**Driverless hospital delivery robot with shelf rack**

**Who and why**
- Hospital logistics teams walk medicines, specimens, instruments and linen between departments all day.
- They want a floor robot that carries them on an open two-shelf rack. With the rack off, it should fetch the hospital's own wheeled cabinets.

**Targets**
- 150 robots a year.
- Payload 300 kg in all, with up to 80 kg on each shelf. Loaded from one long side; packs stay on when it brakes.
- Speed 4.3 km/h; 7 hours' running per charge, on 48 V.
- Fully loaded: 1:12 ramps, 10 mm door sills and 30 mm lift-door gaps.
- Turns round in a 1.5 m corridor.
- At most 1,300 mm long, 1,200 mm high and 180 kg unladen.

**Must fit**
- Cabinets: 600 mm clear between their wheels, underside 260 mm above the floor. Two downward cones, 20 mm across and 19 mm long, stand 504 mm apart on the centreline. Pick up unaided, with the wheels at least 10 mm off the floor.
- Charging dock: two contacts on the centreline, 96 and 144 mm above the floor.

**Safety and care**
- Safety basis ISO 3691-4. It stops for people, and no moving part may trap fingers.
- Staff can push a dead robot away, but only by a deliberate act.
- Indoors, on smooth floors; wiped daily with disinfectant.
- Battery changed with the rack in place.

**Maker**
- Our shop cuts, bends, welds, machines, coats and assembles, including electronics. Regular suppliers cover mouldings, castings, forgings, extrusions, formed and printed plastics, rubber, springs, gears and circuit boards.

## Design

**Loads to design for**

1. **Worst climb.** At the limits, 180 + 300 kg weighs 4,710 N. A 1:12 ramp asks 4,710 × 0.083 = 391 N, and rolling at 0.02 another 94 N: 485 N in all.
2. **Overload.** The structure is to take 330 kg: 80 kg on each shelf and 170 kg on the tray.

**Getting under a cabinet and round a corridor**

3. **A low deck behind a front tower.** The lift platform's top is at 234 mm, under the cabinet's 260. Electronics laid over the battery would use up those 26 mm (the computer alone is 50 deep), so they stand on a panel in the tower. The robot reverses under cabinets.
4. **Drive wheels near the middle, castors at the corners.** The tail corner sweeps a 600 mm radius. With the axle 450 mm further back, the nose would sweep 1,030 mm and block the corridor.

**Keeping the tyres on the floor**

5. **Rockers.** On a rigid frame the drive wheels would hang 17 mm clear at a ramp's foot. Springs strong enough to climb at friction 0.4 need 485 / 0.4 = 1,210 N, most of the empty robot's weight. So each drive wheel shares a rocker with the castor ahead of it. The pivot is 160 mm ahead of the axle and the trailing castor touches down at 347, so the tyre takes 187 / 347 = 54% of the pivot's load, and grip grows with payload.
6. **Swing.** The ramp's 4.8° less the frame's own 1.2° pitch asks 3.6°; rubber buffers stop the rocker at 3.7°. The bumper then clears the ramp by about 6 mm.
7. **Rocker pieces.** The beam is milled 6061 aluminium, 36 mm thick, on a 20 mm stainless pin. A 10 mm S355 arm holds the castor: in reverse 511 N × 138 mm = 70 N m, about 63 MPa.

**Driving each wheel**

8. **Torque.** 485 N × 0.088 m / 2 = 21.3 N m a wheel. A 1.27 N m motor through 20:1 gives about 23 N m rated and 60 peak. The wheel needs 130 rpm of the available 150. Brakes hold 2 × 26 / 0.088 = 590 N against 391.
9. **Right-angle gearbox.** The motor is 152 mm long and there are only 125 mm from carrier to centreline, so it lies lengthwise.
10. **Own bearings.** The C45 axle runs in two 6204 bearings, keeping wheel load off the gearbox. With the load centred, a tyre load of 840 N, in reverse, puts 840 × 60 / 25 = 2.0 kN on the outer one, well within its static rating of about 6.6 kN.

**Raising 300 kg evenly**

11. **Two jacks, 440 mm apart.** A single central jack would stand in the battery. Payload, rack and table weigh about 3.4 kN; the jacks give 2 × 2.5 kN, so the load's centre may lie about 100 mm off the middle. Their worms lock themselves.
12. **Guidance.** Four ground rods run in bushed blocks, reamed after welding so that they stand parallel.
13. **Stroke 40 mm.** The platform reaches 274 mm and lifts a cabinet 14 mm. Sockets with 26 mm mouths catch cones standing 10 mm off; the rack has the same cones.
14. **Fingers.** A rubber safety edge hangs 3.5 mm below the tray's flange, so it is touched first. Its lip still laps the deck's upturned edges by 5 mm at full lift.

**Frame and rack**

15. **Frame of 40 × 40 × 2 S235 tube, welded.** With the load centred and the rear castors trailing behind, the jacks bend each rail by about 96 N m: 28 MPa, or about 41 across its hanger holes.
16. **Rack.** Two bent 22 mm hoops stand on a steel tray and carry two steel shelves. A 25 × 4 shelf rail, taken alone, carries half of 785 N, fed in by four stiffeners, over 662 mm: 35.5 N m, 85 MPa. Folding boards close the shelves' loading side. The tyres carry about 2 × 840 / 4,710 = 36% of the weight, so at friction of 0.8 braking reaches 2.8 m/s². On an open tray, at friction of 0.2, 170 kg would slide off with 170 × (2.80 − 1.96) = 143 N. So 6 mm rods close its front, far side and tail, backed by uprights whose feet stand in holes in the tray. One upright alone, pushed halfway up its free 129 mm, sees 143 × 129 / 4 = 4.6 N m, 217 MPa in S355. On the loading side a 25 × 4 bar is welded from post to post, its top only 29 mm above the tray, so that packs up to 95 mm high are lifted in over it. Sideways the tyres grip no harder: 143 N spread along the bar give 143 × 662 / 8 = 11.8 N m, 177 MPa in S235.

**Skin**

17. **Vacuum-formed 3 mm ABS for the large covers.** 150 sets a year suit simple forms better than injection tools. It asks for open shapes, draft and rounded creases; openings are routed. Bezels and other small intricate plastic pieces are nylon powder prints, which need no tool.

**Seeing, stopping and being pushed**

18. **A safety laser scanner** looks out of a slot at 298 mm. The bumper's crest stands 3 mm ahead of the skirt and finds feet and low objects.
19. **Two kinds of stop.** A scanner stop removes torque and clears itself. The red button, the bumper and the brake-release key latch a stop that also opens two contactors.
20. **Dead robot.** The brakes lift from their own small battery, only with the key turned, the stop button out and the reset button held.

**Power and leads**

21. **48 V, 30 Ah.** 1,440 Wh over 7 hours allows 206 W on average. Brass strips take the dock's current.
22. **Moving leads.** Motor cables arch from rocker to drive; the lift edge's lead has a loop for the stroke. Side skirts and tail cover have service loops; the rear cover unplugs itself as it lifts.

**Making**

- Sawn and drilled: tubes, bars, tower extrusions.
- Laser-cut, bent where needed: plates, deck, pan, platform, rack sheets.
- Turned or milled: axles, wheel cores, caps, carriers.
- Faced or reamed after welding: jack pads, rod seats, guide and pivot bores.
- Bought: motors, gearboxes, jacks, castors, batteries, drives, sensors, safety edges.

**Assembly**

1. Weld, machine and coat the frame; press in the bushes; fit fuses and switches.
2. Fit rear castors, jacks and complete rockers from below, then the floor pan with its gear.
3. Slide in the battery, lay the harness, close the deck.
4. Bolt on the finished tower frame.
5. Lower the table into its guides; tighten the rods there.
6. Fit nose skirt, bumper, tail cover and side skirts, then shell, head and rear cover.
7. Screw down the rack with six M6 screws, through holes in its shelves.

**Service:** two skirt screws and two battery screws, all on the left, free the battery. The fuses are behind the tail cover. The tower shell comes off after rear cover and head; its foot and the nose skirt are screwed from below and need the robot on a stand.

**Check against the brief**

- Payload, 80 kg shelves: shelves and jacks met by calculation, with the load's centre within 100 mm of the middle. Not shown for the lift's table: 2.5 kN × 353 / 4 = 221 N m would put about 260 MPa on a jack bearer's S235 tube beside its 22 mm hole. What boss and platform take off that has to be worked out, or the tube made thicker.
- 4.3 km/h: met.
- 7 hours: missed if it drives fully loaded throughout. Rolling takes 94 N × 1.2 m/s = 113 W, or 125 with the gearboxes' loss; computer, radio, scanner, cameras, screens, fans, lamps and brakes take 83: 208 W against 206, before other losses. It needs a larger battery, or the buyer must say how much of the time it runs loaded; then to be tested.
- 1:12 ramp: torque met for short climbs, with 21.3 N m against 60 peak; on long ones the rated 23 leaves only 8%, so the gearboxes' loss has to be measured. The swing has only 0.1° to spare, so it is to be tested, as is grip, at friction of about 0.3.
- 30 mm gaps: to be tested; from rest they need friction of about 0.4.
- 10 mm sills: missed from a standing start, which would need about 0.75; on the move, to be tested. Question to the buyer: could the sills get 1:12 wedges, as larger castors would lift the deck into the cabinets' cones?
- Corridor: room met, 1.2 m circle, or about 1.35 m with the longer tail that the scanners need; turning on the spot fully loaded is to be tested.
- Length 1,139 mm, about 1,210 with the longer tail; height 1,056 mm with the lift up: met.
- Mass: estimated at 139 to 156 kg, without ballast, the longer tail and its scanners and the flanks' safety edges. To be weighed with them.
- Cabinets: width met, with 47 mm free each side, or 38 once the flanks have their safety edges; the cones' tips, at 241 mm, pass 7 mm above the platform; because of the tower, the front cone must stand within 145 mm of the cabinet's end. The 14 mm lift leaves 4 mm for the squash of tyres and castors, so it is to be tested under load, as is reversing to within 10 mm of the cones.
- Dock heights: met, with strips at 96 and 144 mm.
- Packs held: met on both shelves (80 × 0.84 = 67 N at the upper rod, 94 mm up one upright: 298 MPa in S355) and, by calculation, on the tray. Packs flatter than 44 mm go in a box, as they could slip under the rods.
- Battery change, deliberate brake release: met. The push that a dead robot needs, 94 N fully loaded plus the drag of gearboxes and motors, is still to be measured.
- ISO 3691-4 and stopping for people: missed at the flanks and tail until their safety edges and scanners are fitted, then to be tested.
- Finger protection and disinfectant: to be tested.

**Weak spots: the first two must change, the rest stay open**

- The pivot's place trades grip against tipping: a push of roughly 270 N at the rack's top may lift the tail. Sideways less is enough to topple it: 139 kg on a mean half track of about 160 mm gives 1,364 × 160 / 1,005 = 217 N. Ballast low in the tail must raise both figures; its room and its weight, within the 180 kg limit, have to be worked out and proved by tipping tests in both directions. It loads the rear castors, not the tyres, so ramp, gaps and sills will ask more friction and are to be tested with it in.
- Only ultrasonic sensors watch for people at the flanks and tail. Safety laser scanners at both tail corners must cover the tail, and 12 mm safety edges on the side skirts the flanks, along which the scanners can't see; both must stop the drives. Behind the rear castors' swing the scanners end 452 + 88 + 80 = 620 mm from the axle, so the tail grows from 555 to about 625; their fields under a cabinet, the turning speed that the edges' give allows, and the edges' plugs and leads have to be worked out.
- Castor scrub when turning fully loaded needs a floor trial.
- The screen's bezel hides about 12 mm of the picture's 136 mm height: its window must grow by as much, or the software keep that strip empty.

To the buyer: the model that follows doesn't have these changes yet. Ballast, scanners and the flanks' safety edges hold up its release, since people could be hurt without them.

design.py (build123d, millimetres) builds the pieces and their assembly, and ends with product, the parts list, where each made piece names the folder of its shop programs. Part 1 of 5:

FILE: design.py
"""Hospital delivery robot with shelf rack.

The origin lies on the floor between the drive wheels. The robot drives toward -x; its left side is -y.
Pieces of the tower and the nose are built about the nose's axis, on the floor; angles count from straight ahead toward the left.
"""
import math
from functools import cache

from build123d import *


SIDES = (-1, 1)  # left, right
UP, DOWN, AHEAD, BEHIND = (0, 0, 1), (0, 0, -1), (-1, 0, 0), (1, 0, 0)
ON_BASE = (Align.CENTER, Align.CENTER, Align.MIN)
UNDER = (Align.CENTER, Align.CENTER, Align.MAX)
CLEAR = {3: 3.4, 4: 4.5, 5: 5.5, 6: 6.6, 8: 9, 10: 11}  # clearance holes, ISO 273
PITCH = {3: 0.5, 4: 0.7, 5: 0.8, 6: 1, 8: 1.25, 10: 1.5}
LEAD_IN = 0.5  # chamfer on bores and shaft ends
EDGE_BREAK = 0.3  # milled off the cut edges that a hand meets

# Covers
WALL = 3  # vacuum-formed ABS
SEAM = 1.5  # gap between two covers
BOND, WIDE_BOND = 0.1, 0.2  # glue lines; the wider lies against a formed face
INLAY = 0.3  # gap round a window or lamp
NOSE_X = -330  # the nose's axis
TOWER_R = 250
TOWER_Z, NECK_Z, HEAD_Z, CREASE_Z = 200, 898, 902, 1005
TOWER_BACK = 80
SHELL_FLARE = 1.1  # draft of the shell's straight sides
SEAM_UPPER, SEAM_LOWER = -13, 27  # front edge of the rear cover, above and below its dog-leg
DOG_LEG_Z, DOG_LEG_R = (310, 400), 60
NECK_DEPTH, NECK_SHIFT = 19, 36  # a cone of 45 degrees, set back so that it fades out at the sides
DOME_RISE, ROOF_RISE = 34, 46  # crown of the lid, and of the rear cover at its back
DOME_R = (TOWER_R**2 + DOME_RISE**2) / (2 * DOME_RISE)
DOME_CENTRE = CREASE_Z + DOME_RISE - DOME_R
LID_RIM = 2
COVER_DRAFT = 1.5  # rear cover
COVER_EDGE_R = 7
GASKET_Z, GASKET_T, GASKET_DEEP, GASKET_FOOT = 420, 2, 8, 8  # closes the seam over the electronics, squeezed by a quarter
SLOT_Z, SLOT_W, SLOT_H = 298, 414, 34  # scanner slot
WINDOW_Z, WINDOW_W, WINDOW_H, WINDOW_T = 507, 100, 18, 2  # depth camera
DENTS, DENT_DEEP, DENT_SLOPE = ((669, 104, 21), (787, 84, 14)), 1.5, 30  # recesses in the chest that fade out at their ends: height, width, opening
VISOR_Z, VISOR_H, EYE_ANGLE = 943, 66, 21.5
EYE_OUTER, EYE_INNER, EYE_T = 48, 35, 5
EYE_GAP, EYE_GAP_AT = 70, 225  # the ring is open toward the lower middle
CAMERA_D, CAMERA_Z = 14, (224, 989)
ARM_ANGLE, ARM_T = 64, 2.5
HAND_Z, HAND_R = 470, 64
SHOULDER, SHOULDER_R = (37, 775), 44
ARM_WAIST = ((-21, 650), (78, 630))  # points on the panel's front and rear edge
SPEAKER_Z, SPEAKER_OPENING, SPEAKER_NARROW = 465, 88, 76
GRILLE_HOLE, GRILLE_RINGS = 2.4, ((6, 7), (11, 14), (16, 14), (21, 28), (26, 28), (31, 28), (36, 28), (41, 28))  # radius, holes
HAIRLINE_W, HAIRLINE_DEEP = 1.5, 0.8  # seams above and below each arm panel
HAIRLINES = ((-115, TOWER_Z - 2, HAND_Z - HAND_R + 5), (-75, SHOULDER[1] + SHOULDER_R - 5, NECK_Z + 2))  # x, from, to
SCREEN_TILT, FACET_DEEP = 6.5, 7.5  # the flat on the dome
SCREEN_SHIFT, SCREEN_WINDOW, SCREEN_SUNK = 12, (128, 221), 8
BUTTON_AT, BUTTON_HOLE, BUTTON_TRAVEL = (-48, -172), 22.5, 2
STOP_AT, STOP_HOLE, STOP_TRAVEL = (33, -200), 22.5, 5
FAN_Z, FAN_PITCH, VENT_W, VENT_PITCH, VENT_D = (300, 830), 71.5, 5, 10, 76
COVER_SCREW_Z = (260, 860)
SKIRT_R, SKIRT_Y = 248, 250
SKIRT_FLARE = 1.3  # draft of the nose skirt's sides
SKIRT_Z = (32, 60, 184, 196.5)  # lower edge, two creases, upper edge
SKIRT_TUCK, CREASE_R = 10, 4
SKIRT_SEAM_X, TAIL_SEAM_X, TAIL_X, TAIL_R = -241, 523, 555, 30
BUMPER_Y = 222.5  # the bumper is the nose's lower chamfer, out to here
BUMPER_PROUD = 3  # its crest meets a foot before the skirt does; what stands upright is the scanner's to find
BUMPER_SKIN, CHAMBER_ANGLE = 2, 59  # rubber round its switching chamber, which is shut at both ends
BUMPER_BACK, BOW_T, BOW_ANGLE, BOW_POSTS, BUMPER_LEAD = 233, 5, 70, (12, 44), 28  # the steel bow behind it; angles of its ends, its posts and the lead
WHEEL_NOTCH = (206, 150, 3.5)  # in the side skirts' lower edge: mouth, top, height
WHEEL_CREST = (164, 148, 4)  # their upper edge has its full height only over the wheel: foot, top, height
SKIRT_HAIRLINE = (77, 62, 145)  # seam under each front lamp: behind the lamp's middle, from, to
LAMP_ANGLE, LAMP_Z, LAMP_TOP, LAMP_BOTTOM = 60, (150, 177), 156, 128
LAMP_DEEP, LAMP_FLANGE = 9, 5
LENS_T, LENS_BAR, LENS_INSET, LENS_TIPS = 1.5, 6, 4, (-56, -46)
REAR_LAMP_X, REAR_LAMP_SLANT = 499, 11
REAR_LAMP_Y = 170
STRIP_Z, STRIP_W, STRIP_H, STRIP_PROUD = (96, 144), 76, 18, 2  # charging strips
STRIP_BACK, STRIP_SCREW_Y, BLOCK_BACK = -236, 24, -226
CONTACT_D, CONTACT_FLANGE, CONTACT_L, CONTACT_PLAY = 10, 14, 12, 0.2  # brass sleeves: the screws clamp metal only, and the block is just captive
RING_HOLE, RING_B, RING_T, RING_F, RING_H = 5.3, 9.5, 1, 8.3, 13.5  # ring terminal M5 for 6 mm2: hole, ring, thickness, way to the sleeve and its length
RING_BARREL, RING_BARRELL, RING_SLEEVE, LOCK_WASHER_T = 5.6, 6.2, 6.7, 1.2  # its barrel, the barrel's length and the sleeve; washer DIN 127 B
SONAR_D, SONAR_Z, SONAR_X = 20, 147, (-313, -272, 402, 446)
TOWER_SONAR_ANGLE, TOWER_SONAR_Z = 45, 226
TAIL_SONAR_Y = 140
IR_D, IR_Z, IR_X = 10, 160, -293
SKIRT_SCREW_X, SKIRT_SCREW_Z = (153, 477), 160
TAIL_SCREW_Y, SKIRT_REST_X = 115, -215
TONGUE, TONGUE_LAP, TONGUE_Z = (40, 60), 10, 100  # tucks a side skirt's front end behind the nose skirt
SKIRT_RAIL, SKIRT_RAIL_X, SKIRT_RAIL_Z = 16, (-205, 400), 72  # steel tube inside each side skirt
SKIRT_STAY, SKIRT_STAY_Z = (10, 20), (60, 160)  # flat bar down from each guide block; a knock on the skirt lays the rail on it
PLUG_SIZE, PLUG_Z, PLUG_PITCH = (14, 30, 12), 139, 8  # each cover's keyed plug
NOSE_PLUG, SIDE_PLUG_X, TAIL_PLUG_Y = (-293, 112), 375, 101
DOCK_EYES = ((-7, 120), (0, 120), (7, 120), (-17, 94), (17, 94), (0, 68))  # angle, height
SWITCH_Y, SWITCH_Z, SWITCH_HOLE = 39, 100, 22.5  # isolator on the left, brake release on the right
CUP_D, CUP_DEEP, CUP_HOLE = 56, 27, 32  # sinks each switch behind the tail's face, and passes over its nut
SWITCH_X, SWITCH_PLATE, SWITCH_TAB = TAIL_X - CUP_DEEP - 1, (128, 44), (30, 43)  # the switches stay on the frame when the tail cover comes off
LUG_W, LUG_H, LUG_REACH, LUG_END, LUG_HOLE = 20, 30, 32, 9, 5  # bonded cover lugs
NOSE_LUGS, FOOT_LUGS, NECK_LUG, HEAD_LUGS = (22, 86), (30, 76), 70, (45, 81)
STUD_D, STUD_HEAD, KEYHOLE_L = 5.5, 8.5, 10  # DIN 923 M4: the head's front lugs slide forward into keyholes

# Frame
TUBE, TUBE_WALL, TUBE_R = 40, 2, 4
FRAME_TOP, RAIL_Y, RAIL_X = 197, 155, (-300, 500)
FRAME_Z, FRAME_UNDER, RAIL_OUT = FRAME_TOP - TUBE / 2, FRAME_TOP - TUBE, RAIL_Y + TUBE / 2
CROSS_X = (-215, 460)
PLATE_T, SHEET_T = 8, 3
DECK_Z, DECK_X, DECK_Y = FRAME_TOP + SHEET_T, (-249, 527), 230
APRON_H = 34  # the deck's upturned edges close the lift's sides and tail, and the tower closes its front
NOSE_PLATE_R, NOSE_PLATE_TOP = 236, FRAME_TOP + PLATE_T
PAN_Z, PAN_STEPS, PAN_END = 37, ((-345, 32), (-292, 54), (46, 172), (91, 234)), 355  # top of the floor pan; from x on, its half width: the rockers drop out beside it
HANGER_D, HANGER_HOLE, HANGER_X, FRONT_HANGER_Y = 16, 16.25, (68, 340), 42
FRONT_CASTOR, REAR_CASTOR = (-385, 122), (452, 150)  # as far out as their swing inside the skirts allows
CASTOR_H, CASTOR_D, CASTOR_W, CASTOR_OFF = 128, 100, 32, 38  # height, wheel, tread and trail
CASTOR_HUB, CASTOR_AXLE, CASTOR_T, CASTOR_RACE, CASTOR_RH = 44, 10, 2.5, 64, 10  # hub's length, axle bolt, the fork's sheet and its swivel bearing
CASTOR_PL, CASTOR_PW, CASTOR_PT, CASTOR_HX, CASTOR_HY, CASTOR_HOLE = 100, 85, 3, 80, 60, 9  # top plate and its holes
CASTOR_HOLES = (CASTOR_HX, CASTOR_HY)
BAR_W, BAR_T = 25, 4  # flat bar
SKIRT_POST, SKIRT_POST_RISE = (10, 25), 5.5  # flat bar on edge; its middle lies that far above the screw
POWER_CORE = 6  # one core of 6 mm2
CLIP_W, CLIP_T, CLIP_LEGS, CLIP_SCREW, CLIP_AT = 10, 1.2, 2.6, 11, (418, -66)  # P-clip on the castor plate
CLIP_AXIS = POWER_CORE / 2 + CLIP_T
SMALL_WASHER_T = 0.8  # ISO 7089 M4

# Drive modules; lengths along the axle count outward from the carrier's inner face
WHEEL_D, WHEEL_W, TRACK = 176, 40, 400
AXLE_Z = WHEEL_D / 2
CORE_D, TYRE_EDGE_R = 150, 4
# Each drive wheel shares a rocker with the castor ahead of it and takes 54% of the pivot's load, so that grip grows with the payload.
# The pivots lie so far ahead that the tyres slide before the tail can lift, and the buffers act while the nose is still over 5 above the floor
PIVOT_X, ROCK = -160, 3.7  # degrees each way; the foot of a 1:12 ramp asks 3.6
CARRIER_Y, CARRIER_T, CARRIER_H, CARRIER_X, CARRIER_R = 125, 50, 80, (-285, 40), 6
BEAM_T, BEAM_FROM = 36, -48  # ahead of the bearings the carrier is thinner, to pass between the cheeks
BEAM_WINDOW = (-97, 76, 44)  # middle, length, height
PIVOT_D, PIVOT_FLANGE, PIVOT_FLANGE_T, PIVOT_SCREWS = 20, 45, 5, 34
BUSH_D, BUSH_L, BUSH_FLANGE, BUSH_FLANGE_T = 23, 16.5, 30, 1.5  # flanged composite bush, ISO 3547
CHEEK_W, CHEEK_TOP, CHEEK_LAP = 60, 190, (-24, 16)  # where it laps the rail, from the pivot: between front member and guide block
ARM_PLATE_T, ARM_ROOT_X, ARM_NECK_X, ARM_SCREW_X, ARM_THREAD = 10, -145, -228, (-255, -165), 18  # castor arm
BUFFER_D, BUFFER_T = 30, 10
PAD_UNDER = FRAME_UNDER - PLATE_T
AXLE_D, COLLAR_D, KEY_W, KEY_L, KEY_SEAT, KEY_ROOF = 20, 25, 6, 25, 3.5, 12.8  # keys DIN 6885 A
BEARING_D, BEARING_W, RING_SPLIT, SHOULDER_D = 47, 14, 28.6, 40  # 6204-2RS
BEARING_AT = (8, 33)
SPACER_L = BEARING_AT[1] - BEARING_AT[0] - BEARING_W
COLLAR_AT = BEARING_AT[1] + BEARING_W
CIRCLIP_T, CIRCLIP_GROOVE = 1.2, 19  # DIN 471
CAP_D, CAP_T, CAP_SCREWS, SEAL_D, SEAL_W = 84, 10, 50, 40, 7
HUB_AT, HUB_L, HUB_D = 61, 30, 42
RIM_AT = TRACK / 2 - WHEEL_W / 2 - CARRIER_Y
AXLE_TAIL, KEY_AT, WASHER_D, WASHER_T = -50, (-30, HUB_AT + 14.5), 28, 3  # washer DIN 440
GEAR_RATIO, GEAR_SQUARE, GEAR_L, PILOT_L = 20, 64, 68, 3  # its pilot sits in the shoulder's bore
MOTOR_AT, MOTOR_SQUARE, MOTOR_PCD, MOTOR_PILOT, MOTOR_SHAFT = -110, 60, 70, 50, 14  # 60 mm servo flange
MOTOR_FLANGE, STATOR_L, BRAKE_L, ENCODER_L = 7, 95, 35, 22

# Lift and the gear on the floor pan
RACK_X, LIFT = 152, 40
JACK_X = (RACK_X - 220, RACK_X + 220)
JACK_BODY, JACK_FLANGE, JACK_SCREWS, JACK_ROD_L = (50, 76, 95), (50, 110, 9), (34, 92), 140
JACK_FLOOR, JACK_MOTOR_D, JACK_MOTOR_L, JACK_WORM = 3, 42, 75, (25, -45)  # the motor lies on the worm's axis: beside the rod, and from the flange's face
ROD_D, ROD_L, ROD_WAY, ROD_THREAD = 20, 125, 24, 20  # the guide rods and the jacks' rods; the holes that they pass
ROD_PLAY = 0.06  # ground off the guide rods' diameter
SEAT_Z, SEAT_STOCK, BOSS_WAY = FRAME_TOP + 1, 1, 32  # the rods' seats stand proud of the table, in the deck's holes, and are faced after welding
BLOCK_W, BLOCK_Z = 35, (117, FRAME_TOP - BUSH_FLANGE_T)  # guide blocks
BOSS_D, BOSS_HOLE, BOSS_SINK = 22, 22.25, (17, 12)  # sinks an M10 head under the platform
PLATFORM_T, PLATFORM_FRONT, RIM_OUT, RIM_H = 2, -246, 8, 27  # the lift's dark lid: its rim hangs that far outside the aprons
EDGE_OUT, EDGE_Z, EDGE_SKIN = (1, 12.5), (197.5, 213), 1.5  # safety edge under the rim: from and to outside the aprons; it leads the tray's flange by 3.5
LIP_Z, LIP_R = 186, 6  # the edge's lip still laps the aprons by 5 at full lift
EDGE_LEAD, EDGE_LEAD_NOTCH, EDGE_LEAD_HOLE = (-232, -195), (6, 8), 10  # its lead crosses the left apron, and slides in a grommet in the deck
CONE_D, CONE_TIP, CONE_LAND, CONE_SEAT, CONE_MOUTH = 20, 6, 12, 22, 26  # two cones under the rack, or under a cart, drop into the table's sockets
CART_SENSOR_Y, CART_SENSOR_WAY = 100, 20  # they look up through the platform at rack or cart
BATTERY_X, BATTERY_SIZE, BATTERY_EAR, BATTERY_SCREW_PITCH = 210, (225, 400, 110), 70, 40
BATTERY_SOCKET_Z, BATTERY_SOCKET, BATTERY_PLAY = 110, (60, 18, 12), 1
DRIVE_AT, DRIVE_SIZE, DRIVE_FEET = (66, 78), (86, 34, 72), 96
CONTACTOR_X, CONTACTOR_Y, CONTACTOR_FEET = (-120, -180), -14, 56  # in series, beside the front jack's motor
CHARGE_X, CHARGE_SIZE, CHARGE_FEET, CHARGE_NOSE = -318, (36, 48, 16), 48, 12  # socket for the nose skirt's charging cores; it is reached from below
DIODE_X, DIODE_SIZE, DIODE_FEET = -268, (60, 40, 25), 72
RESISTOR_AT, RESISTOR_SIZE, RESISTOR_FEET = (-150, 44), (50, 16, 16), 62
RESERVE_X, RESERVE_SIZE, RESERVE_FEET = -17, (76, 38, 68), 88  # the brake release's own battery
BUSBAR_X, BUSBAR_SIZE, BUSBAR_FEET = 25, (84, 20, 20), 96
FUSE_AT, FUSE_SIZE, FUSE_FEET = (491, 72), (48, 20, 28), 60  # behind the tail cover: main fuse on the left, the charger's in the middle, the tower's on the right
FOOT_T = 3  # mounting feet of the bought units

# Tower frame, about the nose's axis
PROFILE, GROOVE_W, GROOVE_LIP, GROOVE_DEEP, GROOVE_ROOM, PROFILE_BORE = 30, 8.2, 2.2, 9, 16.4, 6.8  # 30 x 30, slot 8
POST_X, POST_Y = (-110, TOWER_BACK - WALL - PROFILE / 2), 150
FOOT_TOP = NOSE_PLATE_TOP + PLATE_T
FOOT_X, FOOT_Y = (-130, TOWER_BACK - WALL - 1), 170
FOOT_SCREWS = [(x, side * y) for x in (-112, 45) for y in (40, 112) for side in SIDES]
DOWEL_D, DOWELS = 8, [(-20, side * 115) for side in SIDES]
GROMMET_D, GROMMET_BORE, GROMMETS = 50, 44, [(-20, side * 55) for side in SIDES]
TOP_PLATE_R, TOP_PLATE_T = 226, HEAD_Z - NECK_Z
TOP_GROMMET, FAN_WAY = (25, -85), (32, 96)  # away from the roof's seam; the fans pass the notch when the rear cover is lifted off
DRAWER_Y, DRAWER_SIZE, DRAWER_FEET, DRAWER_NOSE = -95, (40, 20, 20), 54, 10  # the rear cover's connector mates as the cover comes down
ANTENNAS, ANTENNA_STUD = [(-70, side * 165) for side in SIDES], 10
PANEL_T = 6  # takes the units' threads and spreads their heat
PANEL_X, PANEL_Z, PANEL_SCREW_Z = POST_X[0] + PROFILE / 2 + PANEL_T, (235, 875), (255, 855)
CONVERTER_Z, CONVERTER_Y, CONVERTER_SIZE, CONVERTER_FEET = 300, 62, (90, 70, 30), 102
POWER_Z, POWER_SIZE = 410, (150, 70)
DIN_Z, DIN_L, DIN_SCREWS = 530, 220, 196  # rail 35 x 7.5, EN 60715
DIN_UNITS = {"Safety controller": (-55, 45, 100), "Radio": (0, 45, 70), "Amplifier": (55, 35, 60)}  # place, width, depth
CONTROL_Z, CONTROL_SIZE = 665, (150, 100)
COMPUTER_Z, COMPUTER_SIZE, COMPUTER_FEET = 805, (170, 110, 50), (184, 80)
BOARD_T, BOARD_CORNER, BOARD_MARGIN, BOARD_HOLE, STANDOFF_L = 1.6, 4, 5, 3.2, 8
BRACKET_X, BRACKET_TIP, BRACKET_TIP_W, BRACKET_H = POST_X[0] - PROFILE / 2, -235, 100, 40
SCANNER_X, SCANNER_W, SCANNER_TOP, SCANNER_SCREWS = -182, 80, 385, 60
DEPTH_X, DEPTH_SIZE, DEPTH_SCREW_Y = -225, (25, 90, 25), 20
BRACKET_Z = (SCANNER_TOP, WINDOW_Z + DEPTH_SIZE[2] / 2)
LINER_W, LINER_BACK = 400, -139
SPEAKER_SEAT, SPEAKER_PITCH, SPEAKER_CUT, SPEAKER_FLANGE = 16, 63, 73, 0.8
EYE_SEAT, EYE_BOARD, EYE_SCREWS = 14, 60, ((-25, -25), (25, 25))
DISPLAY_SEAT, DISPLAY_SIZE = 11, (80, 40, 5)
SCREEN_SIZE, SCREEN_SCREWS = (142, 234, 9), (110, 248)

# Rack
TRAY_SIZE, TRAY_TOP, TRAY_H, TRAY_T = (780, 490), 236, 35, 2
BASE_TUBE, BASE_TUBE_X, BASE_TUBE_Y = 32, 330, RAIL_OUT + BLOCK_W / 2  # the lift's table
GUIDE_X = (-267, 193)
RACK_SCREWS = [(x, side * 196) for x in (0, 303) for side in SIDES] + [(side * 325, 0) for side in SIDES]
SLEEVE_D, SLEEVE_HOLE, SLEEVE_THREAD = 12, 12.2, 16  # tapped M6 and welded into a tube
DRIVER_WAY = 12  # in the shelves, over each of the rack's screws
HOOP_X, HOOP_Y, HOOP_D, HOOP_WALL, HOOP_R, HOOP_TOP = 342, 215, 22, 1.5, 40, 1005
SHELF_Z, SHELF_H, SHELF_T, SHELF_OUT = (392, 798), 30, 1.5, 8
STIFFENER, STIFFENER_R, STIFFENER_X = 20, 3, (-225, -75, 75, 225)
GUARD_D, GUARD_Z, GUARD_PITCH = 6, (47, 94), (2 * HOOP_X - HOOP_D) / 4
UPRIGHTS = [(k * GUARD_PITCH, HOOP_Y - GUARD_D) for k in (-1, 0, 1)] + [(side * (HOOP_X - GUARD_D), 0) for side in SIDES]
ROD_SEAT = GUARD_D + 0.2  # holes for the uprights
BAR_OFF = (GUARD_D - BAR_T) / 2  # the shelf's rails lie that far inside the posts' axes, against the uprights
STIFFENER_L = 2 * HOOP_Y - GUARD_D
BOARD_L, BOARD_H, BOARD_DEEP, BOARD_GAP, BOARD_Y = 656, 86, 16, 4, -224
HINGE_X, HINGE_L, HINGE_D, HINGE_LEAF, HINGE_Y = 200, 55, 6, 1.5, -226.5
LATCH_L, LATCH_W, LATCH_THROW, BOLT_D, BOLT_HOLE = 54, 12, 9, 5, 6


# ---------------------------------------------------------------- places and outlines

NOSE = Pos(NOSE_X, 0, 0)
RACK = Pos(RACK_X, 0, 0)


def polar(radius, angle, centre=(0, 0)):
    return centre[0] + radius * math.cos(math.radians(angle)), centre[1] + radius * math.sin(math.radians(angle))


def grid(width, height):
    return [(x * width / 2, y * height / 2) for x in SIDES for y in SIDES]


def facing(point, way):
    """The place of a screw or sensor at that point, with its head toward that way."""
    return Plane(origin=point, z_dir=way).location


def outward(angle, z=0, radius=TOWER_R):
    """The plane that touches the nose at that angle; its y points up and its z out."""
    x, y = polar(1, 180 + angle)
    return Plane((radius * x, radius * y, z), x_dir=(-y, x, 0), z_dir=(x, y, 0))


def flank(side, x=0, z=0):
    """The outer face of a side skirt."""
    return Plane((x, side * SKIRT_Y, z), x_dir=(-side, 0, 0), z_dir=(0, side, 0))


def nose_flank(side, x, z):
    """The straight, slightly flared side of the nose skirt."""
    tangent = outward(-side * (90 - SKIRT_FLARE), z, SKIRT_R)
    return tangent.shift_origin(tangent.origin + tangent.x_dir * ((x - NOSE_X - tangent.origin.X) / tangent.x_dir.X))


def astern(x, y=0, z=0):
    """A plane that looks toward the tail."""
    return Plane((x, y, z), x_dir=(0, 1, 0), z_dir=BEHIND)


def on_dome(x, y):
    way = Vector(x, y, math.sqrt(DOME_R**2 - x**2 - y**2))
    return Plane(way + Vector(0, 0, DOME_CENTRE), x_dir=Vector(0, 1, 0).cross(way), z_dir=way)


FACET = on_dome(-DOME_R * math.sin(math.radians(SCREEN_TILT)), 0).offset(-FACET_DEEP)
SCREEN = FACET.shift_origin(FACET.origin + FACET.x_dir * SCREEN_SHIFT)


def roof(x):
    """Half width, radius and crown height of the rear cover's section at x."""
    share = (x - SEAM_UPPER) / (TOWER_BACK - SEAM_UPPER)
    half = TOWER_R - (x - SEAM_UPPER) * math.tan(math.radians(COVER_DRAFT))
    rise = DOME_RISE + share * (ROOF_RISE - DOME_RISE)
    return half, (half**2 + rise**2) / (2 * rise), CREASE_Z + rise


def on_roof(x, y):
    def point(x, y):
        _, radius, crown = roof(x)
        return Vector(x, y, crown - radius + math.sqrt(radius**2 - y**2))

    lengthwise = point(x + 1, y) - point(x - 1, y)
    return Plane(point(x, y), x_dir=lengthwise, z_dir=lengthwise.cross(point(x, y + 1) - point(x, y - 1)))


def nose_plan(radius, back, flare=0):
    """Round ahead, with straight sides back to x = back."""
    x, y = polar(radius, 90 + flare)
    wide = y + (back - x) * math.tan(math.radians(flare))
    with BuildSketch() as plan:
        with BuildLine():
            ThreePointArc((x, y), (-radius, 0), (x, -y))
            Polyline((x, -y), (back, -wide), (back, wide), (x, y))
        make_face()
    return plan.sketch


def nose_band(outer, inner, low, high):
    """A curved wall round the front of the nose."""
    with BuildPart() as band:
        with BuildSketch(Plane.XY.offset(low)):
            Circle(outer)
            if inner:
                Circle(inner, mode=Mode.SUBTRACT)
            Rectangle(2 * outer, 3 * outer, align=(Align.MIN, Align.CENTER), mode=Mode.SUBTRACT)
        extrude(amount=high - low)
    return band.part


def stadium(length, height):
    with BuildSketch() as outline:
        SlotOverall(length, height)
    return outline.sketch


def disc(diameter):
    with BuildSketch() as outline:
        Circle(diameter / 2)
    return outline.sketch


def mirrored(left):
    with BuildPart() as right:
        add(left)
        mirror(about=Plane.XZ, mode=Mode.REPLACE)
    return right.part


SHELL_SONARS = [outward(side * TOWER_SONAR_ANGLE, TOWER_SONAR_Z) for side in SIDES]
NOSE_SONARS = [nose_flank(side, x, SONAR_Z) for side in SIDES for x in SONAR_X[:2]]
NOSE_EYES = [outward(angle, z, SKIRT_R) for angle, z in DOCK_EYES] + [nose_flank(side, IR_X, IR_Z) for side in SIDES]
SIDE_SONARS = {side: [flank(side, x, SONAR_Z) for x in SONAR_X[2:]] for side in SIDES}
SIDE_SCREWS = {side: [flank(side, x, SKIRT_SCREW_Z) for x in SKIRT_SCREW_X] for side in SIDES}
TAIL_SCREWS = [astern(TAIL_X, side * TAIL_SCREW_Y, SKIRT_SCREW_Z) for side in SIDES]
SWITCHES = [astern(TAIL_X, side * SWITCH_Y, SWITCH_Z) for side in SIDES]
NOSE_PLUGS = [nose_flank(side, *NOSE_PLUG) for side in SIDES]
SIDE_PLUGS = [flank(side, SIDE_PLUG_X, PLUG_Z) for side in SIDES]
TAIL_PLUGS = [astern(TAIL_X, side * TAIL_PLUG_Y, PLUG_Z) for side in SIDES]
CART_SENSORS = [Plane((RACK_X, side * CART_SENSOR_Y, DECK_Z)) for side in SIDES]
TAIL_SONARS = [astern(TAIL_X, side * TAIL_SONAR_Y, SONAR_Z) for side in SIDES]
EYES = [outward(side * EYE_ANGLE, VISOR_Z) for side in (1, -1)]
CAMERAS = [outward(0, z) for z in CAMERA_Z]
SPEAKERS = [outward(side * ARM_ANGLE, SPEAKER_Z) for side in (1, -1)]


# ---------------------------------------------------------------- tower and head


def dent(z, width, height, inset):
    """A recess in the chest: its floor curves less than the skin does. inset: how far inside the skin."""
    sag = TOWER_R - math.sqrt(TOWER_R**2 - (width / 2) ** 2) - DENT_DEEP
    radius, slope, far = ((width / 2) ** 2 + sag**2) / (2 * sag), math.radians(DENT_SLOPE), 2 * WALL
    half = height / 2 - DENT_DEEP / math.tan(slope) + inset * math.tan(slope / 2)
    centre, floor, mouth = radius + DENT_DEEP - TOWER_R, DENT_DEEP + inset - TOWER_R, half + far / math.tan(slope)
    with BuildPart() as recess:
        with BuildSketch(Plane.XZ):
            Polygon((floor, z - half), (floor, z + half), (floor - far, z + mouth), (floor - far, z - mouth), align=None)
        revolve(axis=Axis((centre, 0, 0), UP), revolution_arc=40)
    return recess.part.rotate(Axis((centre, 0, 0), UP), -20)


def tower_body(inset, past=0):
    """The tower up to the neck, that far inside its skin."""
    neck_r = TOWER_R + NECK_SHIFT - NECK_DEPTH - inset * math.sqrt(2)
    height = NECK_Z - TOWER_Z
    with BuildPart() as body:
        extrude(Plane.XY.offset(TOWER_Z - past) * nose_plan(TOWER_R - inset, SEAM_LOWER - SEAM + past, SHELL_FLARE), amount=height + 2 * past)
        with Locations((NECK_SHIFT, 0, TOWER_Z - 2 * past)):
            Cone(neck_r + height + 2 * past, neck_r - 2 * past, height + 4 * past, align=ON_BASE, mode=Mode.INTERSECT)
        for sizes in DENTS:
            add(dent(*sizes, inset), mode=Mode.SUBTRACT)
    return body.part


def seam_line(shift, low, high):
    """The seam between shell and rear cover, seen from the left."""
    upper, lower = SEAM_UPPER + shift, SEAM_LOWER + shift
    with BuildLine() as seam:
        FilletPolyline((lower, low), (lower, DOG_LEG_Z[0]), (upper, DOG_LEG_Z[1]), (upper, high), radius=DOG_LEG_R)
    return seam.wire()


def dog_leg(shift, toward):
    """What lies ahead of (toward -1) or behind (1) that seam."""
    far, low, high = (SEAM_UPPER + SEAM_LOWER) / 2 + toward * 30, TOWER_Z - 10, CREASE_Z + 2 * DOME_RISE
    with BuildSketch() as region:
        with BuildLine():
            add(seam_line(shift, low, high))
            Polyline((SEAM_UPPER + shift, high), (far, high), (far, low), (SEAM_LOWER + shift, low))
        make_face()
    return region.sketch


def speaker_opening():
    """Behind an arm panel, seen from the left"""
    with BuildSketch() as opening:
        with Locations((SPEAKERS[0].origin.X, SPEAKER_Z)):
            SlotOverall(SPEAKER_OPENING, SPEAKER_NARROW, rotation=90)
    return opening.sketch


def hairline_floor(x):
    return round(math.sqrt((TOWER_R - HAIRLINE_DEEP) ** 2 - x**2), 1)


def make_tower_shell():
    with BuildPart() as shell:
        add(tower_body(0))
        add(tower_body(WALL, 5), mode=Mode.SUBTRACT)
        extrude(Plane.XZ * dog_leg(-SEAM, 1), amount=TOWER_R + 5, both=True, mode=Mode.SUBTRACT)
        extrude(outward(0, SLOT_Z) * stadium(SLOT_W, SLOT_H), amount=-TOWER_R / 2, mode=Mode.SUBTRACT)  # scanner slot
        extrude(outward(0, WINDOW_Z) * stadium(WINDOW_W, WINDOW_H), amount=-20, mode=Mode.SUBTRACT)  # depth camera
        extrude(Plane.XZ * speaker_opening(), amount=TOWER_R, both=True, mode=Mode.SUBTRACT)
        with Locations(*SHELL_SONARS):
            Hole(SONAR_D / 2, 10)
        with Locations(CAMERAS[0]):
            Hole(CAMERA_D / 2, 10)
        for x, low, high in HAIRLINES:
            with BuildSketch(Plane.XZ.offset(hairline_floor(x))):
                with Locations((x, (low + high) / 2)):
                    SlotOverall(high - low, HAIRLINE_W, rotation=90)
            mirror(extrude(amount=WALL, mode=Mode.SUBTRACT), about=Plane.XZ, mode=Mode.SUBTRACT)
    return shell.part


def cover_section(x, inset):
    """The rear cover's section at x, that far inside its skin."""
    half, radius, crown = roof(x)
    with BuildSketch() as section:
        with BuildLine():
            y, low = half - inset, TOWER_Z - 40 + inset
            eaves = crown - radius + math.sqrt((radius - inset) ** 2 - y**2)
            Polyline((-y, eaves), (-y, low), (y, low), (y, eaves))
            ThreePointArc((y, eaves), (0, crown - inset), (-y, eaves))
        make_face()
        fillet(section.vertices(), COVER_EDGE_R + 3 - inset)
    return Plane.YZ.offset(x) * section.sketch


def rear_cover_body(inset, past=0):
    with BuildPart() as body:
        loft([cover_section(x, inset) for x in (SEAM_UPPER - past, TOWER_BACK - inset)], ruled=True)
        fillet(body.faces().sort_by(Axis.X)[-1].edges(), COVER_EDGE_R - inset)
    return body.part


def make_roof_gasket():
    """Its foot is bonded inside the rear cover, and its fin fills the seam"""
    with BuildPart() as gasket:
        loft([cover_section(x, WALL + BOND) for x in (SEAM_UPPER - BOND, SEAM_UPPER + GASKET_FOOT)], ruled=True)
        extrude(cover_section(SEAM_UPPER - BOND, 1), amount=GASKET_T - BOND, dir=AHEAD)
        extrude(cover_section(SEAM_UPPER, GASKET_DEEP), amount=2 * GASKET_FOOT, both=True, mode=Mode.SUBTRACT)
        split(bisect_by=Plane.XY.offset(GASKET_Z))
    return gasket.part


def vent_slots():
    with BuildSketch() as slots:
        for z in FAN_Z:
            for row in range(-3, 4):
                with Locations((0, z + row * VENT_PITCH)):
                    SlotOverall(round(math.sqrt(VENT_D**2 - (2 * row * VENT_PITCH) ** 2)), VENT_W)
    return slots.sketch


FAN_SCREWS = [(y, z + dz) for z in FAN_Z for y, dz in grid(FAN_PITCH, FAN_PITCH)]
COVER_SCREWS = [(side * POST_Y, z) for z in COVER_SCREW_Z for side in SIDES]


def make_rear_cover():
    with BuildPart() as cover:
        add(rear_cover_body(0))
        add(rear_cover_body(WALL, 5), mode=Mode.SUBTRACT)
        split(bisect_by=Plane.XY.offset(TOWER_Z))
        extrude(Plane.XZ * dog_leg(0, -1), amount=TOWER_R + 1, both=True, mode=Mode.SUBTRACT)
        extrude(astern(TOWER_BACK) * vent_slots(), amount=-2 * WALL, mode=Mode.SUBTRACT)
        with Locations(astern(TOWER_BACK)):
            with Locations(*FAN_SCREWS):
                Hole(CLEAR[4] / 2, 2 * WALL)
            with Locations(*COVER_SCREWS):
                Hole(CLEAR[5] / 2, 2 * WALL)
        with Locations(on_roof(*STOP_AT)):
            Hole(STOP_HOLE / 2, 10)
    return cover.part


def visor_middle(grow=0):
    """The straight part of the visor, seen from ahead."""
    with BuildSketch() as outline:
        Rectangle(2 * TOWER_R * math.sin(math.radians(EYE_ANGLE)), VISOR_H + 2 * grow)
    return outline.sketch


def visor_room(grow):
    with BuildPart() as room:
        extrude(outward(0, VISOR_Z, TOWER_R + 1) * visor_middle(grow), amount=-30)
        for plane in EYES:
            extrude(plane.offset(1) * disc(VISOR_H + 2 * grow), amount=-12)
    return room.part


def make_head_band():
    with BuildPart() as band:
        add(nose_band(TOWER_R, TOWER_R - WALL, HEAD_Z, CREASE_Z - LID_RIM - BOND))
        split(bisect_by=Plane.YZ.offset(SEAM_UPPER - SEAM), keep=Keep.BOTTOM)
        add(visor_room(INLAY), mode=Mode.SUBTRACT)
        with Locations(CAMERAS[1]):
            Hole(CAMERA_D / 2, 10)
    return band.part


def dome(inset, reach=TOWER_R, low=CREASE_Z - LID_RIM):
    """The crown of the head with its flat for the screen, that far inside the skin."""
    with BuildPart() as crown:
        with BuildSketch(Plane.XZ):
            with Locations((0, DOME_CENTRE)):
                Circle(DOME_R - inset)
            with Locations((0, low)):
                Rectangle(reach, 3 * DOME_RISE, align=(Align.MIN, Align.MIN), mode=Mode.INTERSECT)
        revolve(axis=Axis.Z)
        split(bisect_by=FACET.offset(-inset), keep=Keep.BOTTOM)
    return crown.part


def screen_window(grow=0):
    with BuildSketch() as outline:
        RectangleRounded(SCREEN_WINDOW[0] + 2 * grow, SCREEN_WINDOW[1] + 2 * grow, 5 + grow)
    return outline.sketch


def make_head_lid():
    with BuildPart() as lid:
        add(dome(0))
        add(dome(WALL, TOWER_R + 5, CREASE_Z - 10), mode=Mode.SUBTRACT)
        split(bisect_by=Plane.YZ.offset(SEAM_UPPER - SEAM), keep=Keep.BOTTOM)
        extrude(SCREEN * screen_window(), amount=10, both=True, mode=Mode.SUBTRACT)
        with Locations(on_dome(*BUTTON_AT)):
            Hole(BUTTON_HOLE / 2, 10)
    return lid.part


def make_screen_bezel():
    """Lines the lid's window and carries the touchscreen; the lid's flat lies on z = 0."""
    under = Plane.XY.offset(-SCREEN_SUNK - SCREEN_SIZE[2])
    with BuildPart() as bezel:
        with BuildSketch(under):
            RectangleRounded(SCREEN_SIZE[0] + 8, SCREEN_SCREWS[1] + 12, 6)
        extrude(amount=SCREEN_SUNK + SCREEN_SIZE[2])
        add(SCREEN.to_local_coords(dome(WALL + BOND, low=CREASE_Z - 30)), mode=Mode.INTERSECT)
        lip = extrude(Plane.XY.offset(-SCREEN_SUNK) * screen_window(-INLAY), amount=SCREEN_SUNK + 1, mode=Mode.PRIVATE)
        add(lip & SCREEN.to_local_coords(dome(0)))
        extrude(screen_window(-2), amount=20, both=True, mode=Mode.SUBTRACT)
        with Locations((0, 0, -SCREEN_SUNK)):
            Box(SCREEN_SIZE[0] + 0.6, SCREEN_SIZE[1] + 0.6, 20, align=UNDER, mode=Mode.SUBTRACT)
        with Locations(under):
            with Locations(*grid(*SCREEN_SCREWS)):
                Hole(1.15)  # pilots
    return bezel.part


def eye_outline(grow=0, gap_at=EYE_GAP_AT):
    with BuildSketch() as ring:
        arc = Edge.make_circle((EYE_OUTER + EYE_INNER) / 4, start_angle=0, end_angle=360 - EYE_GAP).rotate(Axis.Z, gap_at + EYE_GAP / 2)
        SlotArc(arc, (EYE_OUTER - EYE_INNER) / 2 + 2 * grow)
    return ring.sketch


EYE_GAPS = (EYE_GAP_AT, 540 - EYE_GAP_AT)  # left eye, right eye


def make_visor():
    with BuildPart() as visor:
        add(nose_band(TOWER_R, TOWER_R - WALL, HEAD_Z, CREASE_Z))
        add(visor_room(0), mode=Mode.INTERSECT)
        for plane, gap_at in zip(EYES, EYE_GAPS):
            extrude(plane.offset(1) * eye_outline(BOND, gap_at), amount=-10, mode=Mode.SUBTRACT)
    return visor.part


def make_eye_ring():
    with BuildPart() as ring:
        extrude(eye_outline(), amount=-EYE_T)
    return ring.part


def make_face_frame():
    """Backs the visor and carries the eye boards and the face display"""
    inside = TOWER_R - WALL - BOND
    with BuildPart() as frame:
        add(nose_band(inside, inside - 3, HEAD_Z + 2, VISOR_Z + VISOR_H / 2 + 6))
        with Locations((0, 0, VISOR_Z)):
            Box(2 * TOWER_R, 266, 2 * VISOR_H, mode=Mode.INTERSECT)
        for plane in EYES:
            with BuildSketch(plane.offset(-EYE_SEAT)):
                RectangleRounded(EYE_BOARD + 2, EYE_BOARD + 2, 4)
            extrude(amount=EYE_SEAT - 5.4)
        with Locations(outward(0, VISOR_Z, TOWER_R - DISPLAY_SEAT)):
            Box(DISPLAY_SIZE[0] + 4, DISPLAY_SIZE[1] + 4, DISPLAY_SEAT - 4, align=ON_BASE)
        add(nose_band(inside, 0, HEAD_Z, CREASE_Z), mode=Mode.INTERSECT)
        with Locations(outward(0, VISOR_Z)):
            Box(DISPLAY_SIZE[0] - 12, DISPLAY_SIZE[1] - 10, 40, mode=Mode.SUBTRACT)
        with Locations(CAMERAS[1]):
            Box(26, 24, 40, mode=Mode.SUBTRACT)  # room for the camera
        with Locations(*(plane.offset(-EYE_SEAT) for plane in EYES)):
            Hole(EYE_OUTER / 2 + 2, EYE_SEAT)
            with Locations(*EYE_SCREWS):
                Hole(1.15, EYE_SEAT)
    return frame.part


def make_camera_window():
    with BuildPart() as window:
        add(nose_band(TOWER_R, TOWER_R - WINDOW_T, WINDOW_Z - WINDOW_H, WINDOW_Z + WINDOW_H))
        extrude(outward(0, WINDOW_Z, TOWER_R + 1) * stadium(WINDOW_W - 2 * INLAY, WINDOW_H - 2 * BOND), amount=-20, mode=Mode.INTERSECT)
    return window.part


def arm_outline():
    hand = (0, HAND_Z)
    with BuildSketch() as outline:
        with BuildLine():
            ThreePointArc(polar(HAND_R, 162, hand), polar(HAND_R, 270, hand), polar(HAND_R, -7, hand))
            ThreePointArc(polar(HAND_R, -7, hand), ARM_WAIST[1], polar(SHOULDER_R, 1, SHOULDER))
            ThreePointArc(polar(SHOULDER_R, 1, SHOULDER), polar(SHOULDER_R, 90, SHOULDER), polar(SHOULDER_R, 177, SHOULDER))
            ThreePointArc(polar(SHOULDER_R, 177, SHOULDER), ARM_WAIST[0], polar(HAND_R, 162, hand))
        make_face()
    return outline.sketch


ARM_R = TOWER_R + BOND + ARM_T
GRILLE = [polar(radius, 360 * k / count, (0, SPEAKER_Z)) for radius, count in GRILLE_RINGS for k in range(count)]


@cache
def make_left_arm_panel():
    """Built facing ahead, and turned to its side when placed."""
    with BuildPart() as panel:
        patch = extrude(outward(0, 0, ARM_R + 1) * arm_outline(), amount=-30, mode=Mode.PRIVATE) & nose_band(ARM_R, 0, TOWER_Z, NECK_Z)
        thicken(patch.faces().filter_by(GeomType.CYLINDER).sort_by(SortBy.AREA)[-1], amount=-ARM_T)
        with Locations(*(outward(math.degrees(across / ARM_R), z, ARM_R) for across, z in GRILLE)):
            Hole(GRILLE_HOLE / 2, 2 * ARM_T)
    return panel.part


def make_right_arm_panel():
    return mirrored(make_left_arm_panel())

def make_speaker_ring():
    """Bonded inside the shell"""
    inside = TOWER_R - WALL - BOND
    with BuildPart() as ring:
        with BuildSketch():
            RectangleRounded(SPEAKER_OPENING + 10, SPEAKER_OPENING + 10, 14)
        extrude(amount=SPEAKER_SEAT)
        with Locations((0, 0, SPEAKER_SEAT - TOWER_R)):
            Cylinder(inside, 2 * SPEAKER_OPENING, rotation=(90, 0, 0), mode=Mode.INTERSECT)
        Cone(SPEAKER_CUT / 2, SPEAKER_CUT / 2 + 5, SPEAKER_SEAT, align=ON_BASE, mode=Mode.SUBTRACT)
        with Locations(*grid(SPEAKER_PITCH, SPEAKER_PITCH)):
            Hole(1.4, 9.4)
    return ring.part


def make_slot_liner():
    """Floor, back and roof of the scanner slot, bonded inside the shell: one half; turned over it is the other."""
    with BuildPart() as liner:
        with BuildSketch(Plane.XZ) as section:
            for grow, mode in ((WALL, Mode.ADD), (0, Mode.SUBTRACT)):
                with Locations((LINER_BACK + grow, 0)):
                    RectangleRounded(TOWER_R, SLOT_H + 2 * grow, WALL + grow, align=(Align.MAX, Align.CENTER), mode=mode)
        extrude(amount=LINER_W / 2)
        split(bisect_by=Plane.XZ.offset(BOND))
        add(nose_band(TOWER_R - WALL - BOND, 0, -SLOT_H, SLOT_H), mode=Mode.INTERSECT)
        with BuildSketch():
            with Locations((SCANNER_X + 50, 0)):
                SlotCenterToCenter(100, SCANNER_W)  # round the scanner's head
        extrude(amount=SLOT_H, both=True, mode=Mode.SUBTRACT)
    return liner.part


# ---------------------------------------------------------------- skirts


def skirt_line(inset):
    """Points (inward, z) of the skirts' section, that far inside the skin."""
    bottom, low, high, top = SKIRT_Z
    tuck = math.atan2(SKIRT_TUCK, low - bottom)
    return [(SKIRT_TUCK + inset / math.cos(tuck), bottom), (inset, low + inset * math.tan(tuck / 2)),
            (inset, high - inset * math.tan(math.pi / 8)), (top - high + inset * math.sqrt(2), top)]


def skirt_section():
    with BuildSketch() as section:
        with BuildLine():
            Polyline(*skirt_line(0), *skirt_line(WALL)[::-1], close=True)
        make_face()
        fillet(section.vertices().group_by(Axis.X)[0], CREASE_R)
    return section.sketch


def along(path, section):
    """A section (inward, z) swept along a path in the floor's plane that has the robot on its left."""
    ahead = path % 0
    with BuildPart() as wall:
        sweep(Plane(path @ 0, x_dir=(-ahead.Y, ahead.X, 0), z_dir=ahead) * section, path=path)
    return wall.part


def nose_path(past=0):
    end = SKIRT_SEAM_X + 2 + past
    right, left = (outward(side * (90 - SKIRT_FLARE), 0, SKIRT_R).origin for side in SIDES)
    with BuildLine() as path:
        Line(nose_flank(1, end, 0).origin, right)
        ThreePointArc(right, (-SKIRT_R, 0), left)
        Line(left, nose_flank(-1, end, 0).origin)
    return path.wire()


def tail_path(start, end_y=None):
    """From the left side round the tail: to end_y, or on to the right side."""
    corners = [(TAIL_X, end_y)] if end_y else [(TAIL_X, SKIRT_Y), (start, SKIRT_Y)]
    with BuildLine() as path:
        FilletPolyline((start, -SKIRT_Y), (TAIL_X, -SKIRT_Y), *corners, radius=TAIL_R)
    return path.wire()


def lamp_outline(grow=0):
    with BuildSketch() as outline:
        with BuildLine():
            Polyline((-LAMP_TOP / 2, LAMP_Z[1]), (-LAMP_BOTTOM / 2, LAMP_Z[0]), (LAMP_BOTTOM / 2, LAMP_Z[0]), (LAMP_TOP / 2, LAMP_Z[1]), close=True)
        make_face()
        fillet(outline.vertices(), 2.5)
        if grow:
            offset(amount=grow)
    return outline.sketch


LAMPS = {side: outward(side * LAMP_ANGLE, 0, SKIRT_R + 1) for side in SIDES}


def skirt_hairline_floor():
    """Under a lamp's plane."""
    return round(math.sqrt((SKIRT_R - HAIRLINE_DEEP) ** 2 - SKIRT_HAIRLINE[0] ** 2) - SKIRT_R - 1, 1)


def make_nose_skirt():
    behind, low, high = SKIRT_HAIRLINE
    with BuildPart() as skirt:
        add(along(nose_path(), skirt_section()))
        split(bisect_by=Plane.YZ.offset(SKIRT_SEAM_X - NOSE_X - SEAM / 2), keep=Keep.BOTTOM)
        for side, plane in LAMPS.items():
            extrude(plane * lamp_outline(), amount=-30, mode=Mode.SUBTRACT)
            with BuildSketch(plane.offset(skirt_hairline_floor())):
                with Locations((side * behind, (low + high) / 2)):
                    SlotOverall(high - low, HAIRLINE_W, rotation=90)
            extrude(amount=WALL, mode=Mode.SUBTRACT)
        Box(3 * SKIRT_R, 2 * (BUMPER_Y + SEAM), SKIRT_Z[1], align=ON_BASE, mode=Mode.SUBTRACT)  # the bumper's place
        for z in STRIP_Z:
            extrude(outward(0, z) * stadium(STRIP_W + 2 * INLAY, STRIP_H + 2 * INLAY), amount=-20, mode=Mode.SUBTRACT)
        with Locations(*NOSE_SONARS):
            Hole(SONAR_D / 2, 10)
        with Locations(*NOSE_EYES):
            Hole(IR_D / 2, 10)
    return skirt.part


def make_bumper():
    """A hollow rubber profile that carries the lower chamfer on round the nose."""
    low, high, crest = SKIRT_Z[0], SKIRT_Z[1] - SEAM, SKIRT_R + BUMPER_PROUD
    outline = [(BUMPER_BACK + BOND, low), (SKIRT_R - SKIRT_TUCK + 1, low), (crest, high - 4), (crest, high), (BUMPER_BACK + BOND, high)]
    with BuildPart() as bumper:
        with BuildSketch(Plane.YZ) as section:
            Polygon(*outline, align=None)
            fillet(section.vertices().group_by(Axis.X)[-1], 1.5)
        revolve(axis=Axis.Z, revolution_arc=180)
        Box(3 * SKIRT_R, 2 * BUMPER_Y, SKIRT_Z[1], align=ON_BASE, mode=Mode.INTERSECT)
        with BuildSketch(Plane.YZ.rotated((0, 0, 90 - CHAMBER_ANGLE))):  # switching chamber
            Polygon(*outline, align=None)
            offset(amount=-BUMPER_SKIN)
        revolve(axis=Axis.Z, revolution_arc=2 * CHAMBER_ANGLE, mode=Mode.SUBTRACT)
    return bumper.part


BOW_Z, BOW_INSIDE = SKIRT_Z[0] + 1, BUMPER_BACK - BOW_T
BOW_POST_L = FRAME_TOP - BOW_Z
BUMPER_OUTLET = outward(BUMPER_LEAD, BOW_Z + BAR_W / 2, BUMPER_BACK)


def make_bumper_bow():
    with BuildPart() as bow:
        with BuildSketch(Plane(outward(-BOW_ANGLE, BOW_Z, BOW_INSIDE).origin, x_dir=outward(-BOW_ANGLE).z_dir, z_dir=-outward(-BOW_ANGLE).x_dir)):
            Rectangle(BOW_T, BAR_W, align=(Align.MIN, Align.MIN))
        revolve(axis=Axis.Z, revolution_arc=2 * BOW_ANGLE)
        with Locations(BUMPER_OUTLET):
            Hole(4, 2 * BOW_T)
    return bow.part


def make_bumper_post():
    return box_tube(STIFFENER, SHELF_T, STIFFENER_R, BOW_POST_L)


def rear_lamp_side(grow=0):
    """The rear lamp, seen from the left."""
    with BuildSketch() as outline:
        with BuildLine():
            Polyline((REAR_LAMP_X, LAMP_Z[1]), (REAR_LAMP_X + REAR_LAMP_SLANT, LAMP_Z[0]), (TAIL_X + 10, LAMP_Z[0]), (TAIL_X + 10, LAMP_Z[1]), close=True)
        make_face()
        fillet(outline.vertices(), 2.5)
        if grow:
            offset(amount=grow)
    return outline.sketch


def rear_lamp_end(grow=0):
    """The left rear lamp, seen from behind"""
    with BuildSketch() as outline:
        with Locations((-REAR_LAMP_Y + grow, sum(LAMP_Z) / 2)):
            RectangleRounded(SKIRT_Y - REAR_LAMP_Y + 10, LAMP_Z[1] - LAMP_Z[0] + 2 * grow, 4.5 + grow, align=(Align.MAX, Align.CENTER))
    return outline.sketch


def side_path(past=0):
    return Wire([Edge.make_line((SKIRT_SEAM_X + SEAM / 2 - past, -SKIRT_Y), (TAIL_SEAM_X - SEAM / 2 + past, -SKIRT_Y))])


def wheel_notch():
    """Its corners, seen from the side."""
    mouth, top, height = WHEEL_NOTCH
    return [(-mouth / 2, SKIRT_Z[0]), (-top / 2, SKIRT_Z[0] + height), (top / 2, SKIRT_Z[0] + height), (mouth / 2, SKIRT_Z[0])]


def upper_edge(side):
    """Its corners ahead of (side -1) or behind (1) the wheel, seen from the side."""
    foot, top, height = WHEEL_CREST
    end = (SKIRT_SEAM_X - SEAM, TAIL_SEAM_X + SEAM)[side > 0]
    return [(side * top / 2, SKIRT_Z[3]), (side * foot / 2, SKIRT_Z[3] - height), (end, SKIRT_Z[3] - height)][::side]


@cache
def make_left_side_skirt():
    with BuildPart() as skirt:
        add(along(side_path(), skirt_section()))
        extrude(flank(-1) * rear_lamp_side(), amount=-2 * WALL, mode=Mode.SUBTRACT)
        with Locations(*SIDE_SONARS[-1]):
            Hole(SONAR_D / 2, 10)
        with Locations(*SIDE_SCREWS[-1]):
            Hole(CLEAR[5] / 2, 10)
        with BuildSketch(flank(-1)):
            Polygon(*wheel_notch()[::-1], align=None)
            for side in SIDES:
                corners = upper_edge(side)
                Polygon(*corners, *((x, FRAME_TOP) for x, _ in (corners[-1], corners[0])), align=None)
        extrude(amount=-2 * SKIRT_TUCK, mode=Mode.SUBTRACT)
    return skirt.part


def make_right_side_skirt():
    return mirrored(make_left_side_skirt())


def make_skirt_tongue():
    with BuildPart() as tongue:
        with BuildSketch():
            RectangleRounded(*TONGUE, 4)
        extrude(amount=-WALL)
    return tongue.part


SKIRT_RAIL_L = SKIRT_RAIL_X[1] - SKIRT_RAIL_X[0]


def make_skirt_rail():
    """Comes off with its skirt, and so leaves the way free for battery, wheel and pivot pin"""
    return box_tube(SKIRT_RAIL, SHELF_T, STIFFENER_R, SKIRT_RAIL_L)


def make_cover_plug():
    """Bonded inside a cover, whose face lies on z = 0"""
    with BuildPart() as plug:
        with Locations((0, 0, -WALL - BOND)):
            Box(*PLUG_SIZE, align=UNDER)
            with Locations((PLUG_SIZE[0] / 2, 0, -PLUG_SIZE[2] / 2)):
                Box(4, 8, PLUG_SIZE[2] / 2, align=UNDER)  # latch
    return plug.part


def make_tail_cover():
    with BuildPart() as cover:
        add(along(tail_path(TAIL_SEAM_X + SEAM / 2), skirt_section()))
        notch = extrude(astern(TAIL_X + 1) * rear_lamp_end(), amount=-2 * TAIL_R, mode=Mode.SUBTRACT)
        mirror(notch, about=Plane.XZ, mode=Mode.SUBTRACT)
        with Locations(*TAIL_SONARS):
            Hole(SONAR_D / 2, 10)
        with Locations(*SWITCHES):
            Hole(CUP_D / 2 + INLAY, 10)
        with Locations(*TAIL_SCREWS):
            Hole(CLEAR[5] / 2, 10)
    return cover.part


def make_isolator_cup():
    """Bonded into the tail cover, whose face lies on z = 0"""
    with BuildPart() as cup:
        Cylinder(CUP_D / 2, CUP_DEEP, align=UNDER)
        with Locations((0, 0, -WALL - BOND)):
            Cylinder(CUP_D / 2 + 10, WALL, align=UNDER)
        Hole(CUP_D / 2 - WALL, CUP_DEEP - WALL)
        Hole(CUP_HOLE / 2)
    return cup.part


def lens_outline(grow=0):
    """Two bars that join at the lamp's rear end."""
    lean = (LAMP_TOP - LAMP_BOTTOM) / 2 / (LAMP_Z[1] - LAMP_Z[0])
    low, high = LAMP_Z[0] + LENS_INSET, LAMP_Z[1] - LENS_INSET
    rear = lambda z, inward: (LAMP_BOTTOM / 2 - LENS_INSET - 1 - inward + (z - LAMP_Z[0]) * lean, z)
    with BuildSketch() as outline:
        with BuildLine():
            Polyline((LENS_TIPS[0], low), rear(low, 0), rear(high, 0), (LENS_TIPS[1] + 4, high), (LENS_TIPS[1], high - LENS_BAR),
                     rear(high - LENS_BAR, LENS_BAR + 1), rear(low + LENS_BAR, LENS_BAR + 1), (LENS_TIPS[0] + 4, low + LENS_BAR), close=True)
        make_face()
        fillet(outline.vertices(), 1.5)
        if grow:
            offset(amount=grow)
    return outline.sketch


def lamp_layer(outline, outer, inner):
    """A curved layer of a front lamp, between two depths under the skin; built facing ahead."""
    with BuildPart() as layer:
        add(nose_band(SKIRT_R - outer, SKIRT_R - inner, SKIRT_Z[1], SKIRT_Z[3]))
        extrude(outward(0, 0, SKIRT_R + 1) * outline, amount=-40, mode=Mode.INTERSECT)
    return layer.part


@cache
def make_left_lamp_bezel():
    with BuildPart() as bezel:
        add(lamp_layer(lamp_outline(-INLAY), 0, WALL + 1))
        add(lamp_layer(lamp_outline(LAMP_FLANGE), WALL + BOND, LAMP_DEEP))
        add(lamp_layer(lens_outline(INLAY), -1, LENS_T + BOND), mode=Mode.SUBTRACT)
        add(lamp_layer(lens_outline(-1.2), -1, LAMP_DEEP + 1), mode=Mode.SUBTRACT)  # light channel
    return bezel.part


def make_right_lamp_bezel():
    return mirrored(make_left_lamp_bezel())


@cache
def make_left_lamp_lens():
    return lamp_layer(lens_outline(), 0, LENS_T)


def make_right_lamp_lens():
    return mirrored(make_left_lamp_lens())


def make_front_led_strip():
    with BuildSketch() as outline:
        with Locations((0, sum(LAMP_Z) / 2)):
            Rectangle(LAMP_TOP - 16, LAMP_Z[1] - LAMP_Z[0] - 4)
    return lamp_layer(outline.sketch, LAMP_DEEP, LAMP_DEEP + 2)


def corner_layer(start, end_y, outer, inner, height):
    """A layer of the left rear lamp, between two depths under the skin; its middle lies at z = 0."""
    with BuildSketch() as section:
        Rectangle(inner - outer, height, align=(Align.MIN, Align.CENTER))
    return along(tail_path(start, -end_y), Pos(outer, 0) * section.sketch)


REAR_LAMP = Pos(0, 0, sum(LAMP_Z) / 2)
REAR_LENS_X, REAR_LENS_Y, REAR_LENS_H = REAR_LAMP_X + REAR_LAMP_SLANT + 2, REAR_LAMP_Y + 6, 15


@cache
def make_left_rear_bezel():
    height = LAMP_Z[1] - LAMP_Z[0]
    with BuildPart() as bezel:
        add(corner_layer(REAR_LAMP_X, REAR_LAMP_Y - 1, 0, WALL + 1, height + 2))
        extrude(flank(-1, 0, -sum(LAMP_Z) / 2) * rear_lamp_side(-INLAY), amount=100, both=True, mode=Mode.INTERSECT)
        extrude(astern(TAIL_X, 0, -sum(LAMP_Z) / 2) * rear_lamp_end(-INLAY - 0.1), amount=100, both=True, mode=Mode.INTERSECT)
        add(corner_layer(REAR_LAMP_X - LAMP_FLANGE, REAR_LAMP_Y - LAMP_FLANGE, WALL + BOND, LAMP_DEEP, height + 2 * LAMP_FLANGE))
        add(corner_layer(REAR_LENS_X - INLAY, REAR_LENS_Y - INLAY, -1, LENS_T + BOND, REAR_LENS_H + 2 * INLAY), mode=Mode.SUBTRACT)
        add(corner_layer(REAR_LENS_X + 2, REAR_LENS_Y + 2, -1, LAMP_DEEP + 1, REAR_LENS_H - 4), mode=Mode.SUBTRACT)  # light channel
    return bezel.part


def make_right_rear_bezel():
    return mirrored(make_left_rear_bezel())


def make_rear_lens():
    return corner_layer(REAR_LENS_X, REAR_LENS_Y, 0, LENS_T, REAR_LENS_H)


def make_rear_led_strip():
    return corner_layer(REAR_LENS_X - 4, REAR_LENS_Y - 4, LAMP_DEEP, LAMP_DEEP + 2, REAR_LENS_H + 6)


STRIP_R = SKIRT_R + STRIP_PROUD
STRIP_T = STRIP_R + STRIP_BACK
STRIP_THREAD = 6
